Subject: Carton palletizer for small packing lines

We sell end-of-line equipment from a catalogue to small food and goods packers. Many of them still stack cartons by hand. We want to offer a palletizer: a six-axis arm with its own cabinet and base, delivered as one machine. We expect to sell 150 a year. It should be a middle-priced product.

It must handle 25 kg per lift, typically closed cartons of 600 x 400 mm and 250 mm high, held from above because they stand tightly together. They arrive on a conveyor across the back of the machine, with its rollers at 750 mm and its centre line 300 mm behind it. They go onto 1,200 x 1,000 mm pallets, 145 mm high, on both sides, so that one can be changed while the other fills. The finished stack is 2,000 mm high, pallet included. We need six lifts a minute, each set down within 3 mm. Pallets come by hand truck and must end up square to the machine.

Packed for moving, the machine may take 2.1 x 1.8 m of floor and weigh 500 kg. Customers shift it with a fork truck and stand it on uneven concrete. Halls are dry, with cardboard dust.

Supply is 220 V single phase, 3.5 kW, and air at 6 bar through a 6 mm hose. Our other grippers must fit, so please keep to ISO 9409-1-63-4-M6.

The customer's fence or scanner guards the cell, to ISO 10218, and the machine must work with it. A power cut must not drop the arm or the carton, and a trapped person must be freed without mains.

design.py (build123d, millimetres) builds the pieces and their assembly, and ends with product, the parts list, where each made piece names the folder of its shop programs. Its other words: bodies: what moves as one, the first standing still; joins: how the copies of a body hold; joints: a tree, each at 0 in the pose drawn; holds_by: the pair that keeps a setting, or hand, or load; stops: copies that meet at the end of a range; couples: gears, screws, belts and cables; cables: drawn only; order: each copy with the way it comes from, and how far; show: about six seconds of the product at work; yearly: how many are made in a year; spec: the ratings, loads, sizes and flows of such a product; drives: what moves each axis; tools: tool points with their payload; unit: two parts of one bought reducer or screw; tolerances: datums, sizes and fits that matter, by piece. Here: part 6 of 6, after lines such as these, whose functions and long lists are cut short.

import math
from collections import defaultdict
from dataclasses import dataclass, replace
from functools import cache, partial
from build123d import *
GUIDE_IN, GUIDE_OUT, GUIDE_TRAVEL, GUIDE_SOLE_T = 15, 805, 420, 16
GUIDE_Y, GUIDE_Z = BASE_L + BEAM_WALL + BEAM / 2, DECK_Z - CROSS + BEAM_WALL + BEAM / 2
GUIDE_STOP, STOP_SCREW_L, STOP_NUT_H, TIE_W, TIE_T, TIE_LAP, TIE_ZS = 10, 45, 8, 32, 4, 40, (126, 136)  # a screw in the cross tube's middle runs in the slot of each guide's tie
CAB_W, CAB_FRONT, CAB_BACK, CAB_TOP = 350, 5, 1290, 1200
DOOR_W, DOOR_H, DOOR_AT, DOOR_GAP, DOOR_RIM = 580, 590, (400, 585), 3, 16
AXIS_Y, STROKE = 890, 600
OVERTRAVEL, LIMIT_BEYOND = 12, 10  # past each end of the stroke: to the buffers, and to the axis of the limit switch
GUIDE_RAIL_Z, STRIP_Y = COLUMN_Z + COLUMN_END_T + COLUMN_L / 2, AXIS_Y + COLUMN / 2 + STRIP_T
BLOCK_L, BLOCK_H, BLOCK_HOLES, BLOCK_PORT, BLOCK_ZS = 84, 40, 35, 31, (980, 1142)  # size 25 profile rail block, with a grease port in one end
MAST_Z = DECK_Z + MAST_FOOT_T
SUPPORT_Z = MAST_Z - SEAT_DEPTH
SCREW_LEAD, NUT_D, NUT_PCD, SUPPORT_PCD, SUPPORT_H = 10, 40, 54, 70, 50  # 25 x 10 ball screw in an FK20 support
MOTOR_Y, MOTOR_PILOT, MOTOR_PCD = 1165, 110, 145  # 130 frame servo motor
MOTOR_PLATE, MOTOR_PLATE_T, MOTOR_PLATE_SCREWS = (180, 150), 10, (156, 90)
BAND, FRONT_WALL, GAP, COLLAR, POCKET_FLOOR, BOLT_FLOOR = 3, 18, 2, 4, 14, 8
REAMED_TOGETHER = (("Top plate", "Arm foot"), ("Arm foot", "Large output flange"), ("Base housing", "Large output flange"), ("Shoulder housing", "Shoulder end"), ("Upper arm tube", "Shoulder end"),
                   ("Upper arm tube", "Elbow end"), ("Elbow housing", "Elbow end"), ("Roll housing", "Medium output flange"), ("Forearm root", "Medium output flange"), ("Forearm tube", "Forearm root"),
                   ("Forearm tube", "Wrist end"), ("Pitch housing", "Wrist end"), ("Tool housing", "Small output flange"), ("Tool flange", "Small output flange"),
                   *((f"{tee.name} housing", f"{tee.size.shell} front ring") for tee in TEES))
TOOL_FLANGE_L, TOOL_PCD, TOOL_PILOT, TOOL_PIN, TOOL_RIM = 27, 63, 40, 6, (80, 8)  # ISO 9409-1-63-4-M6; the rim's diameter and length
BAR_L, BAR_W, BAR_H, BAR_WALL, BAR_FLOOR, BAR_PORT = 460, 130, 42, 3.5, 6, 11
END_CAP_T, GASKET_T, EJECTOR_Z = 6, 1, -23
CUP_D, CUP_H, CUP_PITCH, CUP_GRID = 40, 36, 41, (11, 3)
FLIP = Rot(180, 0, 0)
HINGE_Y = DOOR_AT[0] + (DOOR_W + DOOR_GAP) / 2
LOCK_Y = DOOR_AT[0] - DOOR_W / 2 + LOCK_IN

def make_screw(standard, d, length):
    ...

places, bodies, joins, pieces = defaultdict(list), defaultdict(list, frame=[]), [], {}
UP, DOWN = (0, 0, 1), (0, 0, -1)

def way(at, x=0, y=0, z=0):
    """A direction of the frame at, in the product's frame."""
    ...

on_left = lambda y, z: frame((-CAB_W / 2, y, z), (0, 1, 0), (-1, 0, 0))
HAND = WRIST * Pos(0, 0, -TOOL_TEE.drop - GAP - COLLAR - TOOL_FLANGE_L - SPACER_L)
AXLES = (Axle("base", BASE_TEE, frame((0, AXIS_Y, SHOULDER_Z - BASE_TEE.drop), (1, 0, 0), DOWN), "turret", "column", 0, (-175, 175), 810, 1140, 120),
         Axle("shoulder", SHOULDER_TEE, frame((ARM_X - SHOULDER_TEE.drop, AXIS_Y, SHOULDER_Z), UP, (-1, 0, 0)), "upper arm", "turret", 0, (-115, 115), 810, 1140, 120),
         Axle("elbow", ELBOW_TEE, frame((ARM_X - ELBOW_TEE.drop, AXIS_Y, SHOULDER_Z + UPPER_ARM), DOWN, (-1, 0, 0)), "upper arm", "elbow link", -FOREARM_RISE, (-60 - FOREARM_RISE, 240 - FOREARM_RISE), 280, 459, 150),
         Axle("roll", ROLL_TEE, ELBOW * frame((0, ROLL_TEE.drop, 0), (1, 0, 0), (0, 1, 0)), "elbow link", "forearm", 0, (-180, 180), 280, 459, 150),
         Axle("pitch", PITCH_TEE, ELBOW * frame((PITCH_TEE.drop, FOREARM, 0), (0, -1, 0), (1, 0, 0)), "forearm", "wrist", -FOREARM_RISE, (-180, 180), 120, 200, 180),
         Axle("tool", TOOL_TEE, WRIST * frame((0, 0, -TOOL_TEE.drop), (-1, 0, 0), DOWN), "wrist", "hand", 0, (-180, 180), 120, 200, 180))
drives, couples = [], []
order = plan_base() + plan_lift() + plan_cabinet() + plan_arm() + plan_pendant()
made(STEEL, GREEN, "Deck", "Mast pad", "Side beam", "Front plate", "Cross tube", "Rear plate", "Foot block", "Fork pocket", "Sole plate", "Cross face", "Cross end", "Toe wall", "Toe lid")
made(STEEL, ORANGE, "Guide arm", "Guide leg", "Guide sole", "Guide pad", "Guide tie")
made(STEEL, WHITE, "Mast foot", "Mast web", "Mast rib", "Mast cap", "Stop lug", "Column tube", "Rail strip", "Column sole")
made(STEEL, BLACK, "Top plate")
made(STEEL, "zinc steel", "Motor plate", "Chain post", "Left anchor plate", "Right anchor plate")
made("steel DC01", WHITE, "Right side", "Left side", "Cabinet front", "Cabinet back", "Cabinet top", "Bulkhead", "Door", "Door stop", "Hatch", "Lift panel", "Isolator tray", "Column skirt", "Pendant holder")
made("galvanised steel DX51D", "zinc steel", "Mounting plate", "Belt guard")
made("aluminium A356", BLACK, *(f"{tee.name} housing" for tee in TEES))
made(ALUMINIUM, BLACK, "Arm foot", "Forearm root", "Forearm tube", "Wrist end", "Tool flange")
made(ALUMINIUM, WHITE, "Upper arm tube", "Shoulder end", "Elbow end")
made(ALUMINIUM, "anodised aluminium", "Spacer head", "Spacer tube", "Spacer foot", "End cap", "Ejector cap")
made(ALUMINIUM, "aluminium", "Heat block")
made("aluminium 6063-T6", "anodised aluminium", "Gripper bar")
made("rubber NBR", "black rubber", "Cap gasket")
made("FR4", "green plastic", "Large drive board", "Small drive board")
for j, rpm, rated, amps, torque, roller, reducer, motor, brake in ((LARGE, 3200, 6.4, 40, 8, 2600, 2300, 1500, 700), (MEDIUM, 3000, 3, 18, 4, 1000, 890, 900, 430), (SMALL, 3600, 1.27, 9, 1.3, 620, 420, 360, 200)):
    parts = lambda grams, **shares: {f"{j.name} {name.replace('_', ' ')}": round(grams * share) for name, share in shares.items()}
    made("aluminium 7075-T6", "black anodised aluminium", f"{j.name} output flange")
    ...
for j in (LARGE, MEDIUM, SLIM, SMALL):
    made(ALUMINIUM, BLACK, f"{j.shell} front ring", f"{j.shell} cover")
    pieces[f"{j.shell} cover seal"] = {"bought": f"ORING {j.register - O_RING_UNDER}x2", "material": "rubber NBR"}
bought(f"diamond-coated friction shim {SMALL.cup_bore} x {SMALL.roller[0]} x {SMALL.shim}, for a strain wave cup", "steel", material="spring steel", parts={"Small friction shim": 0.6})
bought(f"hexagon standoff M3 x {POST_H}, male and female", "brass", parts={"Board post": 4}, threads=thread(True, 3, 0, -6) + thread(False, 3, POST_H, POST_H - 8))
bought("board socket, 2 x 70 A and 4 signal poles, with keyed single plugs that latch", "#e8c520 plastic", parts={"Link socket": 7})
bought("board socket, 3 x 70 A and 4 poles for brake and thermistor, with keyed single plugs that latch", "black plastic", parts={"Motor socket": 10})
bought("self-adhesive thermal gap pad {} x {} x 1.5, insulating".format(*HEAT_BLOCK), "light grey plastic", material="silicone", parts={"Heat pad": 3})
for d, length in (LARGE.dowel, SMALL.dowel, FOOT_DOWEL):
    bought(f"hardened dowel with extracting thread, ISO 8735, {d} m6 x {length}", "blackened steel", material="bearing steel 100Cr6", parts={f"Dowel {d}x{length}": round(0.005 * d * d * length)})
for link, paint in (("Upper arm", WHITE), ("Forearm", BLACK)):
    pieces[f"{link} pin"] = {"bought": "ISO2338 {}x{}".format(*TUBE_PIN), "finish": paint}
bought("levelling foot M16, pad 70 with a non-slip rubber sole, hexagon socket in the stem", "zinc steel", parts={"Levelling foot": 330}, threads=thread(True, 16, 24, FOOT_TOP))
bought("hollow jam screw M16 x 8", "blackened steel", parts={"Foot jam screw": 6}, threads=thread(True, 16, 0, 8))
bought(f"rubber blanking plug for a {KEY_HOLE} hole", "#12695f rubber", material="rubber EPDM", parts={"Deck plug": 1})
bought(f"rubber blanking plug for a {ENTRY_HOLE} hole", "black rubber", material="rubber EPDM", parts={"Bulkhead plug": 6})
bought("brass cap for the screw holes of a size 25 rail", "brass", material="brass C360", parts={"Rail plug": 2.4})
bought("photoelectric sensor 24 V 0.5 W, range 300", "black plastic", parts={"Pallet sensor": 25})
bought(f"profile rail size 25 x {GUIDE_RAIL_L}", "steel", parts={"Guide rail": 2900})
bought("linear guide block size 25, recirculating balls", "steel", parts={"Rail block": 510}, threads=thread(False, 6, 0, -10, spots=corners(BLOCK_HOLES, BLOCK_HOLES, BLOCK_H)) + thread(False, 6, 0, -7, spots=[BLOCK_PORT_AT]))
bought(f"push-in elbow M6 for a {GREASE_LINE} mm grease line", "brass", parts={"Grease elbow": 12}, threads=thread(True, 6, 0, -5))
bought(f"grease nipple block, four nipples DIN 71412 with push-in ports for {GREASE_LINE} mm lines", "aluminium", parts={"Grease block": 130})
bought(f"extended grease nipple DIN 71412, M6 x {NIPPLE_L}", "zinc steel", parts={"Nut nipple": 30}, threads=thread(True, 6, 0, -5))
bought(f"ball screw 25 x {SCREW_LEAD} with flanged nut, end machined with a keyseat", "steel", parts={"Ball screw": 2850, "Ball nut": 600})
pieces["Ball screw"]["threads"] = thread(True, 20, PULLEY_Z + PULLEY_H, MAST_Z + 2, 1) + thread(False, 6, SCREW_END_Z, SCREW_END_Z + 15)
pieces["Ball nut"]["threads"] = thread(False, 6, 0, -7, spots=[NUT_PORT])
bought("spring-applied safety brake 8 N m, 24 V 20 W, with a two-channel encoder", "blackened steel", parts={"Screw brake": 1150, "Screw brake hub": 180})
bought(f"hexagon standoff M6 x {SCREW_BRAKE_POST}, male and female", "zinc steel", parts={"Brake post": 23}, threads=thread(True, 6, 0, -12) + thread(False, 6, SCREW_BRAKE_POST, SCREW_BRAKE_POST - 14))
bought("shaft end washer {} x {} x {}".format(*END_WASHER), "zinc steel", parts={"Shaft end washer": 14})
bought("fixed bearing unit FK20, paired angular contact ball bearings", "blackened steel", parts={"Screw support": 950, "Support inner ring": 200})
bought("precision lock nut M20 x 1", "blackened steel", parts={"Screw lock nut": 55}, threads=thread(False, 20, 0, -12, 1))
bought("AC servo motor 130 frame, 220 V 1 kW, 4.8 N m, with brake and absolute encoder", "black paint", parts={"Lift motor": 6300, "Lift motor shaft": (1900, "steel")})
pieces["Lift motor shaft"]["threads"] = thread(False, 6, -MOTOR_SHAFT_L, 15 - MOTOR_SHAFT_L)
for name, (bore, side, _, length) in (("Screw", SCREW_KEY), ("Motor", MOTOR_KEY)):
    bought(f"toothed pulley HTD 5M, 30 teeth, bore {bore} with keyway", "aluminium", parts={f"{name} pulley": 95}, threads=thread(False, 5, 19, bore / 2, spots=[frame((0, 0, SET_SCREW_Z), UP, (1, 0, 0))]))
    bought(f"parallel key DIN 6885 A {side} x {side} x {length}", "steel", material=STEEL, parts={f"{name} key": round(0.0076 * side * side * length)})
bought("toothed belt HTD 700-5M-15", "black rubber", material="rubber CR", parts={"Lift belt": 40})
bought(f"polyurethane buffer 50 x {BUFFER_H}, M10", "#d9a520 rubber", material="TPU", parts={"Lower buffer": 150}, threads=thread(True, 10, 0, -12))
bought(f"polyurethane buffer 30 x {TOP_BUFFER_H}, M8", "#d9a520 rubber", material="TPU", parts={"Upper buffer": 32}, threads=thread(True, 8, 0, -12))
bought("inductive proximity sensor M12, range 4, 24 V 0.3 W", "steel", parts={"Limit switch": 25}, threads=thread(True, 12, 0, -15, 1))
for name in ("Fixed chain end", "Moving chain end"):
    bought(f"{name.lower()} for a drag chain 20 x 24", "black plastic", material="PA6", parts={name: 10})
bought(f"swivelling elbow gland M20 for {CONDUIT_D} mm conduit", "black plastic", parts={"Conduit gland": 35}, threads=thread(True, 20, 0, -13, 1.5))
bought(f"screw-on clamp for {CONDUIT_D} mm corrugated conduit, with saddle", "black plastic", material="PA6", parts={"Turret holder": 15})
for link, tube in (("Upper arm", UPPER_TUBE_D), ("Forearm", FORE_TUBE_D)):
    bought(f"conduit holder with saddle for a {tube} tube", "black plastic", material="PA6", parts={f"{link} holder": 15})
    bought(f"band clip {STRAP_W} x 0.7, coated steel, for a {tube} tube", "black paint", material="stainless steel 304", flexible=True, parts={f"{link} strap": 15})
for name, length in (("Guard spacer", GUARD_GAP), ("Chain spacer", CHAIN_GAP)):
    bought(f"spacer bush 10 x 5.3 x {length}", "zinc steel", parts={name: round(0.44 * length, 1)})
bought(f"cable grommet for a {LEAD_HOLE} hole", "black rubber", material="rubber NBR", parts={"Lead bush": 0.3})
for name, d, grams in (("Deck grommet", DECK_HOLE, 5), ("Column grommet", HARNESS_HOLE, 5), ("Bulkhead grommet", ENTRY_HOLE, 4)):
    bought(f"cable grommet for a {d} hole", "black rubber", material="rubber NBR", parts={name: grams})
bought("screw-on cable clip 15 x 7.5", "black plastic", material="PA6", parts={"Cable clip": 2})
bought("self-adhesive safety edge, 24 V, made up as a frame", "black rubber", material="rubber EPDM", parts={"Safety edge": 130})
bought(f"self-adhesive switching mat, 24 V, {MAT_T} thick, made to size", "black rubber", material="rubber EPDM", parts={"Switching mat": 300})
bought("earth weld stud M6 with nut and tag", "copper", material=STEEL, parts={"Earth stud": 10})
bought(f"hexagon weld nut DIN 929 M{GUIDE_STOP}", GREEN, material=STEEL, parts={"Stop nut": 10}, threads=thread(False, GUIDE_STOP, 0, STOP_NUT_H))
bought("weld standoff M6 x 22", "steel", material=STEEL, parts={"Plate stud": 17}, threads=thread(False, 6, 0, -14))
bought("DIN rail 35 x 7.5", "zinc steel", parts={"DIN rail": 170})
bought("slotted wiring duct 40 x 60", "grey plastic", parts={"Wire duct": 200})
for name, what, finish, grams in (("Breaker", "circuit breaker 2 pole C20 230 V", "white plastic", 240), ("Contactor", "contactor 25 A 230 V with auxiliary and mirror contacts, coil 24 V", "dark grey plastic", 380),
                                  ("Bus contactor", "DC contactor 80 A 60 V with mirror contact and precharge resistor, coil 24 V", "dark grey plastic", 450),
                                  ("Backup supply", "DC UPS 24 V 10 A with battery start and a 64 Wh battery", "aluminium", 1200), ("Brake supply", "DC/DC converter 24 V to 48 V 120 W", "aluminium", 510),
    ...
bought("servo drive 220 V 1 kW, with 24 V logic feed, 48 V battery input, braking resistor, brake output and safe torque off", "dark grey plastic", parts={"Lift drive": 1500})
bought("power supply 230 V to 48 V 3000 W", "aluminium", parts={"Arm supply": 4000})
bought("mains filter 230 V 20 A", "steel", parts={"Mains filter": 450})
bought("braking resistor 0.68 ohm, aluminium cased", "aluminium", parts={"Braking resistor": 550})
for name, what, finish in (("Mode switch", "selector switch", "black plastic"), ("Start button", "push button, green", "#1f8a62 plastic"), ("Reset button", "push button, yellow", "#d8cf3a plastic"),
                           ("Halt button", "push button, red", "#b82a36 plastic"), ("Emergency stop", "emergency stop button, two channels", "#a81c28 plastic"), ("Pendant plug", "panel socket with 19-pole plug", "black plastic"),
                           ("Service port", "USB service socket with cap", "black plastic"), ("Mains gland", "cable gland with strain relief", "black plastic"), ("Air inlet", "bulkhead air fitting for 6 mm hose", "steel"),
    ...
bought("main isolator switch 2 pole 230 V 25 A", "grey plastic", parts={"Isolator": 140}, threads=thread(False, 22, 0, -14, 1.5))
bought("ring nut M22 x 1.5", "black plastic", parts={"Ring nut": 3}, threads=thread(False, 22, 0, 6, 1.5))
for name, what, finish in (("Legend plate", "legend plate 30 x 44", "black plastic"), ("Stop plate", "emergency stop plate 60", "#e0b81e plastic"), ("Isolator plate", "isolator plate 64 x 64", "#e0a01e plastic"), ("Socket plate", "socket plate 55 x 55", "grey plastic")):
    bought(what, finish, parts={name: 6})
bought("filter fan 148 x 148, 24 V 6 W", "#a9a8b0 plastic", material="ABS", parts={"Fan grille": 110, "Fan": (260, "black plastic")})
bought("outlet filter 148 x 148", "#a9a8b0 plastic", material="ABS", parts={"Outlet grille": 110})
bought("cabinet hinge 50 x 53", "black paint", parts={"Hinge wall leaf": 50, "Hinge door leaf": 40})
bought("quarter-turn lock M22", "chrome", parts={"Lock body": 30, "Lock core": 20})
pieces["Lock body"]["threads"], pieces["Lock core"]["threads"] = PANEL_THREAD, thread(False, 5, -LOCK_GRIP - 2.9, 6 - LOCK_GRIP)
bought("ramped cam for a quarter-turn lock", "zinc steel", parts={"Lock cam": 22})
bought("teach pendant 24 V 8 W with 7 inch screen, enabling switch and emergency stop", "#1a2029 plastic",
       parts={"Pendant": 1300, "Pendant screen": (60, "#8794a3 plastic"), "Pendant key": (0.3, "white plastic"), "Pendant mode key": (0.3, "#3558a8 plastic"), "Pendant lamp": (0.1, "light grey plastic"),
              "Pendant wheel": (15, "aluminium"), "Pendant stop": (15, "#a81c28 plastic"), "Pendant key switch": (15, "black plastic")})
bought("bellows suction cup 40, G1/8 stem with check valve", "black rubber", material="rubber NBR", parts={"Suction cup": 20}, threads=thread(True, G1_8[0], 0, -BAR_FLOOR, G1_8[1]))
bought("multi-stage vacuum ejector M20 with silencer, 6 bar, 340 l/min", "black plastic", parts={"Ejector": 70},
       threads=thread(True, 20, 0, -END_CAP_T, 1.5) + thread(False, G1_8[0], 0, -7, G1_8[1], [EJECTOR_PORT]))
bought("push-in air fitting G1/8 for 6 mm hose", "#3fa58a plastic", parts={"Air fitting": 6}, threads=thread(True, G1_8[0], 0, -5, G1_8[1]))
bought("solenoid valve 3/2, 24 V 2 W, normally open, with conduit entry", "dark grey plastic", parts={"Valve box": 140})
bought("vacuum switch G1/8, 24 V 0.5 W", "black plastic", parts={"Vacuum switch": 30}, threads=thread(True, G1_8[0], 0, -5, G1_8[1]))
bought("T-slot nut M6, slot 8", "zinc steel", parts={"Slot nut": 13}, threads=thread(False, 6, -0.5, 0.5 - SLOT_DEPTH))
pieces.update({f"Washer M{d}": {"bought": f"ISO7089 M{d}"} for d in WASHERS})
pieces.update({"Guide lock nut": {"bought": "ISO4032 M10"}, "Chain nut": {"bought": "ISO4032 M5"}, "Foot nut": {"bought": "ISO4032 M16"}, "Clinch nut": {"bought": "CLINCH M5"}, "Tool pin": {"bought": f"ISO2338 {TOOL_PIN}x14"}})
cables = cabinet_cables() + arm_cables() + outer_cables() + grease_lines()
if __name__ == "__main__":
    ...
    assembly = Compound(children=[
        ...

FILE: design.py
        *[at * make_screw("ISO10642", 5, 10) for at in places["Countersunk screw M5x10"]],  # Countersunk screw M5x10
        *[at * make_screw("ISO4017", 5, 8) for at in places["Hexagon bolt M5x8"]],  # Hexagon bolt M5x8
        *[at * make_screw("ISO7380", 6, 10) for at in places["Button screw M6x10"]],  # Button screw M6x10
        *[at * make_screw("ISO4762", 12, 40) for at in places["Cap screw M12x40"]],  # Cap screw M12x40
        *[at * make_screw("ISO4762", 8, 45) for at in places["Cap screw M8x45"]],  # Cap screw M8x45
        *[at * make_screw("ISO4762", 6, 40) for at in places["Cap screw M6x40"]],  # Cap screw M6x40
        *[at * make_screw("ISO4762", 8, 35) for at in places["Cap screw M8x35"]],  # Cap screw M8x35
        *[at * make_screw("ISO4762", 12, 35) for at in places["Cap screw M12x35"]],  # Cap screw M12x35
        *[at * make_screw("ISO4762", 4, 12) for at in places["Cap screw M4x12"]],  # Cap screw M4x12
        *[at * make_screw("ISO4762", 4, 25) for at in places["Cap screw M4x25"]],  # Cap screw M4x25
        *[at * make_screw("ISO4762", 5, 16) for at in places["Cap screw M5x16"]],  # Cap screw M5x16
        *[at * make_screw("ISO4762", 3, 8) for at in places["Cap screw M3x8"]],  # Cap screw M3x8
        *[at * make_screw("ISO4026", 3, 4) for at in places["Set screw M3x4"]],  # Set screw M3x4
        *[at * make_screw("ISO10642", 6, 16) for at in places["Countersunk screw M6x16"]],  # Countersunk screw M6x16
        *[at * make_screw("ISO10642", 6, 30) for at in places["Countersunk screw M6x30"]],  # Countersunk screw M6x30
        *[at * make_screw("ISO4762", 5, 40) for at in places["Cap screw M5x40"]],  # Cap screw M5x40
        *[at * make_screw("ISO4762", 4, 40) for at in places["Cap screw M4x40"]],  # Cap screw M4x40
        *[at * make_screw("ISO4762", 4, 20) for at in places["Cap screw M4x20"]],  # Cap screw M4x20
        *[at * make_screw("ISO4762", 3, 12) for at in places["Cap screw M3x12"]],  # Cap screw M3x12
        *[at * make_screw("ISO4762", 3, 25) for at in places["Cap screw M3x25"]],  # Cap screw M3x25
        *[at * make_screw("ISO4762", 3, 16) for at in places["Cap screw M3x16"]],  # Cap screw M3x16
        *[at * make_screw("ISO10642", 4, 12) for at in places["Countersunk screw M4x12"]],  # Countersunk screw M4x12
        *[at * make_screw("ISO7380", 5, 20) for at in places["Button screw M5x20"]],  # Button screw M5x20
        *[at * make_screw("ISO10642", 3, 8) for at in places["Countersunk screw M3x8"]],  # Countersunk screw M3x8
    ])


def hinge(name, on, moves, at, **more):
    return {"name": name, "type": "hinge", "on": on, "moves": moves, "at": list(at.position), "axis": way(at, z=1), **more}


def arm_joints(a):
    on, moves = (a.output, a.housing) if a.backward else (a.housing, a.output)
    bearing = a.at * Pos(0, 0, -FRONT_WALL - a.tee.size.roller[2] / 2) * (FLIP if sum(way(a.at, z=1)) < 0 else Pos())
    return [hinge(a.name, on, moves, bearing, range=list(a.range)), hinge(a.rotor, a.housing, a.rotor, bearing) | {"at": list((a.at * Pos(0, 0, -a.tee.size.case_floor)).position)}]


def pose(lift, base, shoulder, elbow, tool, seconds, roll=0):
    """The wrist's pitch keeps the gripper level."""
    return {"move": {"lift": lift, "base": base, "shoulder": shoulder, "elbow": elbow, "roll": roll, "pitch": -shoulder - elbow, "tool": tool}, "seconds": seconds}


product = {
    "name": "Palletizing cobot on a lift column",
    "yearly": 150,

    "pieces": pieces,
    "bodies": dict(bodies),
    "joins": joins,
    "joints": [
        {"name": "lift", "type": "slide", "on": "frame", "moves": "column", "at": [0, STRIP_Y, sum(BLOCK_ZS) / 2], "axis": UP, "range": [-OVERTRAVEL, STROKE + OVERTRAVEL]},  # the controller works from 0 to STROKE
        hinge("lift screw", "frame", "lift screw", Pos(0, AXIS_Y, SUPPORT_Z + SUPPORT_H / 2)),
        hinge("lift rotor", "frame", "lift rotor", Pos(0, MOTOR_Y, MAST_Z + MOTOR_PLATE_T)),
        *(joint for a in AXLES for joint in arm_joints(a)),
        *({"name": body, "type": "slide", "on": "frame", "moves": body, "at": [side * 500, GUIDE_Y, GUIDE_Z], "axis": [side, 0, 0], "range": [0, GUIDE_TRAVEL], "holds_by": [bolt, arm]}
          for side, body, bolt, arm in ((-1, "left guide", "Hexagon bolt M10x30-6", "Guide arm-1"), (1, "right guide", "Hexagon bolt M10x30-1", "Guide arm-2"))),
        hinge("door", "frame", "door", Pos(-CAB_W / 2 - 6, HINGE_Y, DOOR_AT[1]) * FLIP, range=[0, 180], after={"lock": 90}, holds_by="hand"),
        hinge("lock", "door", "lock", on_left(LOCK_Y, DOOR_AT[1]), holds_by=["Lock cam-1", "Door stop-1"]),  # a quarter turn, between stops inside the lock
    ],
    "stops": [{"joint": "lift", "at": -OVERTRAVEL, "between": ["Column sole-1", "Lower buffer-1"]}, {"joint": "lift", "at": STROKE + OVERTRAVEL, "between": ["Column sole-1", "Upper buffer-1"]},
              {"joint": "door", "at": 0, "between": ["Door-1", "Door stop-1"]},
              *({"joint": guide, "at": at, "between": [tie, f"Hexagon bolt M{GUIDE_STOP}x{STOP_SCREW_L}-1"]} for guide, tie in (("left guide", "Guide tie-1"), ("right guide", "Guide tie-2")) for at in (0, GUIDE_TRAVEL))],
    "couples": couples + [{"follows": "lift screw", "drive": "lift", "ratio": -360 / SCREW_LEAD, "between": ["Ball screw-1", "Ball nut-1"], "unit": True},
                          {"follows": "lift rotor", "drive": "lift screw", "between": ["Screw pulley-1", "Motor pulley-1"], "belt": "Lift belt-1"}],
    "drives": [{"joint": "lift", "by": ["Lift motor-1", "Lift motor shaft-1"], "rated": 2500, "peak": 7000, "speed": 200, "brake": True}, *drives],
    "tools": [{"on": "Gripper bar-1", "at": list((HAND * Pos(0, 0, -BAR_H - CUP_H)).position), "payload_kg": 25}],
    "cables": cables,
    "order": order,
    "tolerances": {"together": [list(pair) for pair in REAMED_TOGETHER]},
    "show": [pose(0, 0, -38, -30, 0, 1.0), pose(100, 0, -20, -15, 0, 0.8), pose(320, -100, -32, 5, 100, 1.8), pose(260, -100, -36, -2, 100, 0.6),
             pose(320, -100, -15, 10, 100, 0.6), pose(100, 30, 5, 10, -30, 1.8, roll=25), pose(0, 0, 0, 0, 0, 0.8)],
    "spec": {"grams": 500000, "volts": 220, "watts": 3500, "mates": [["Tool flange-1", f"PCD {TOOL_PCD}"], ["Gripper bar-1", "G1/8"]],
             "flows": [{"of": "air", "bar": -0.5, "in": list((HAND * Pos(0, 0, -BAR_H - 4)).position), "out": list((HAND * Pos(-BAR_L / 2 - 40, 0, EJECTOR_Z)).position), "bore": 4}]},
}
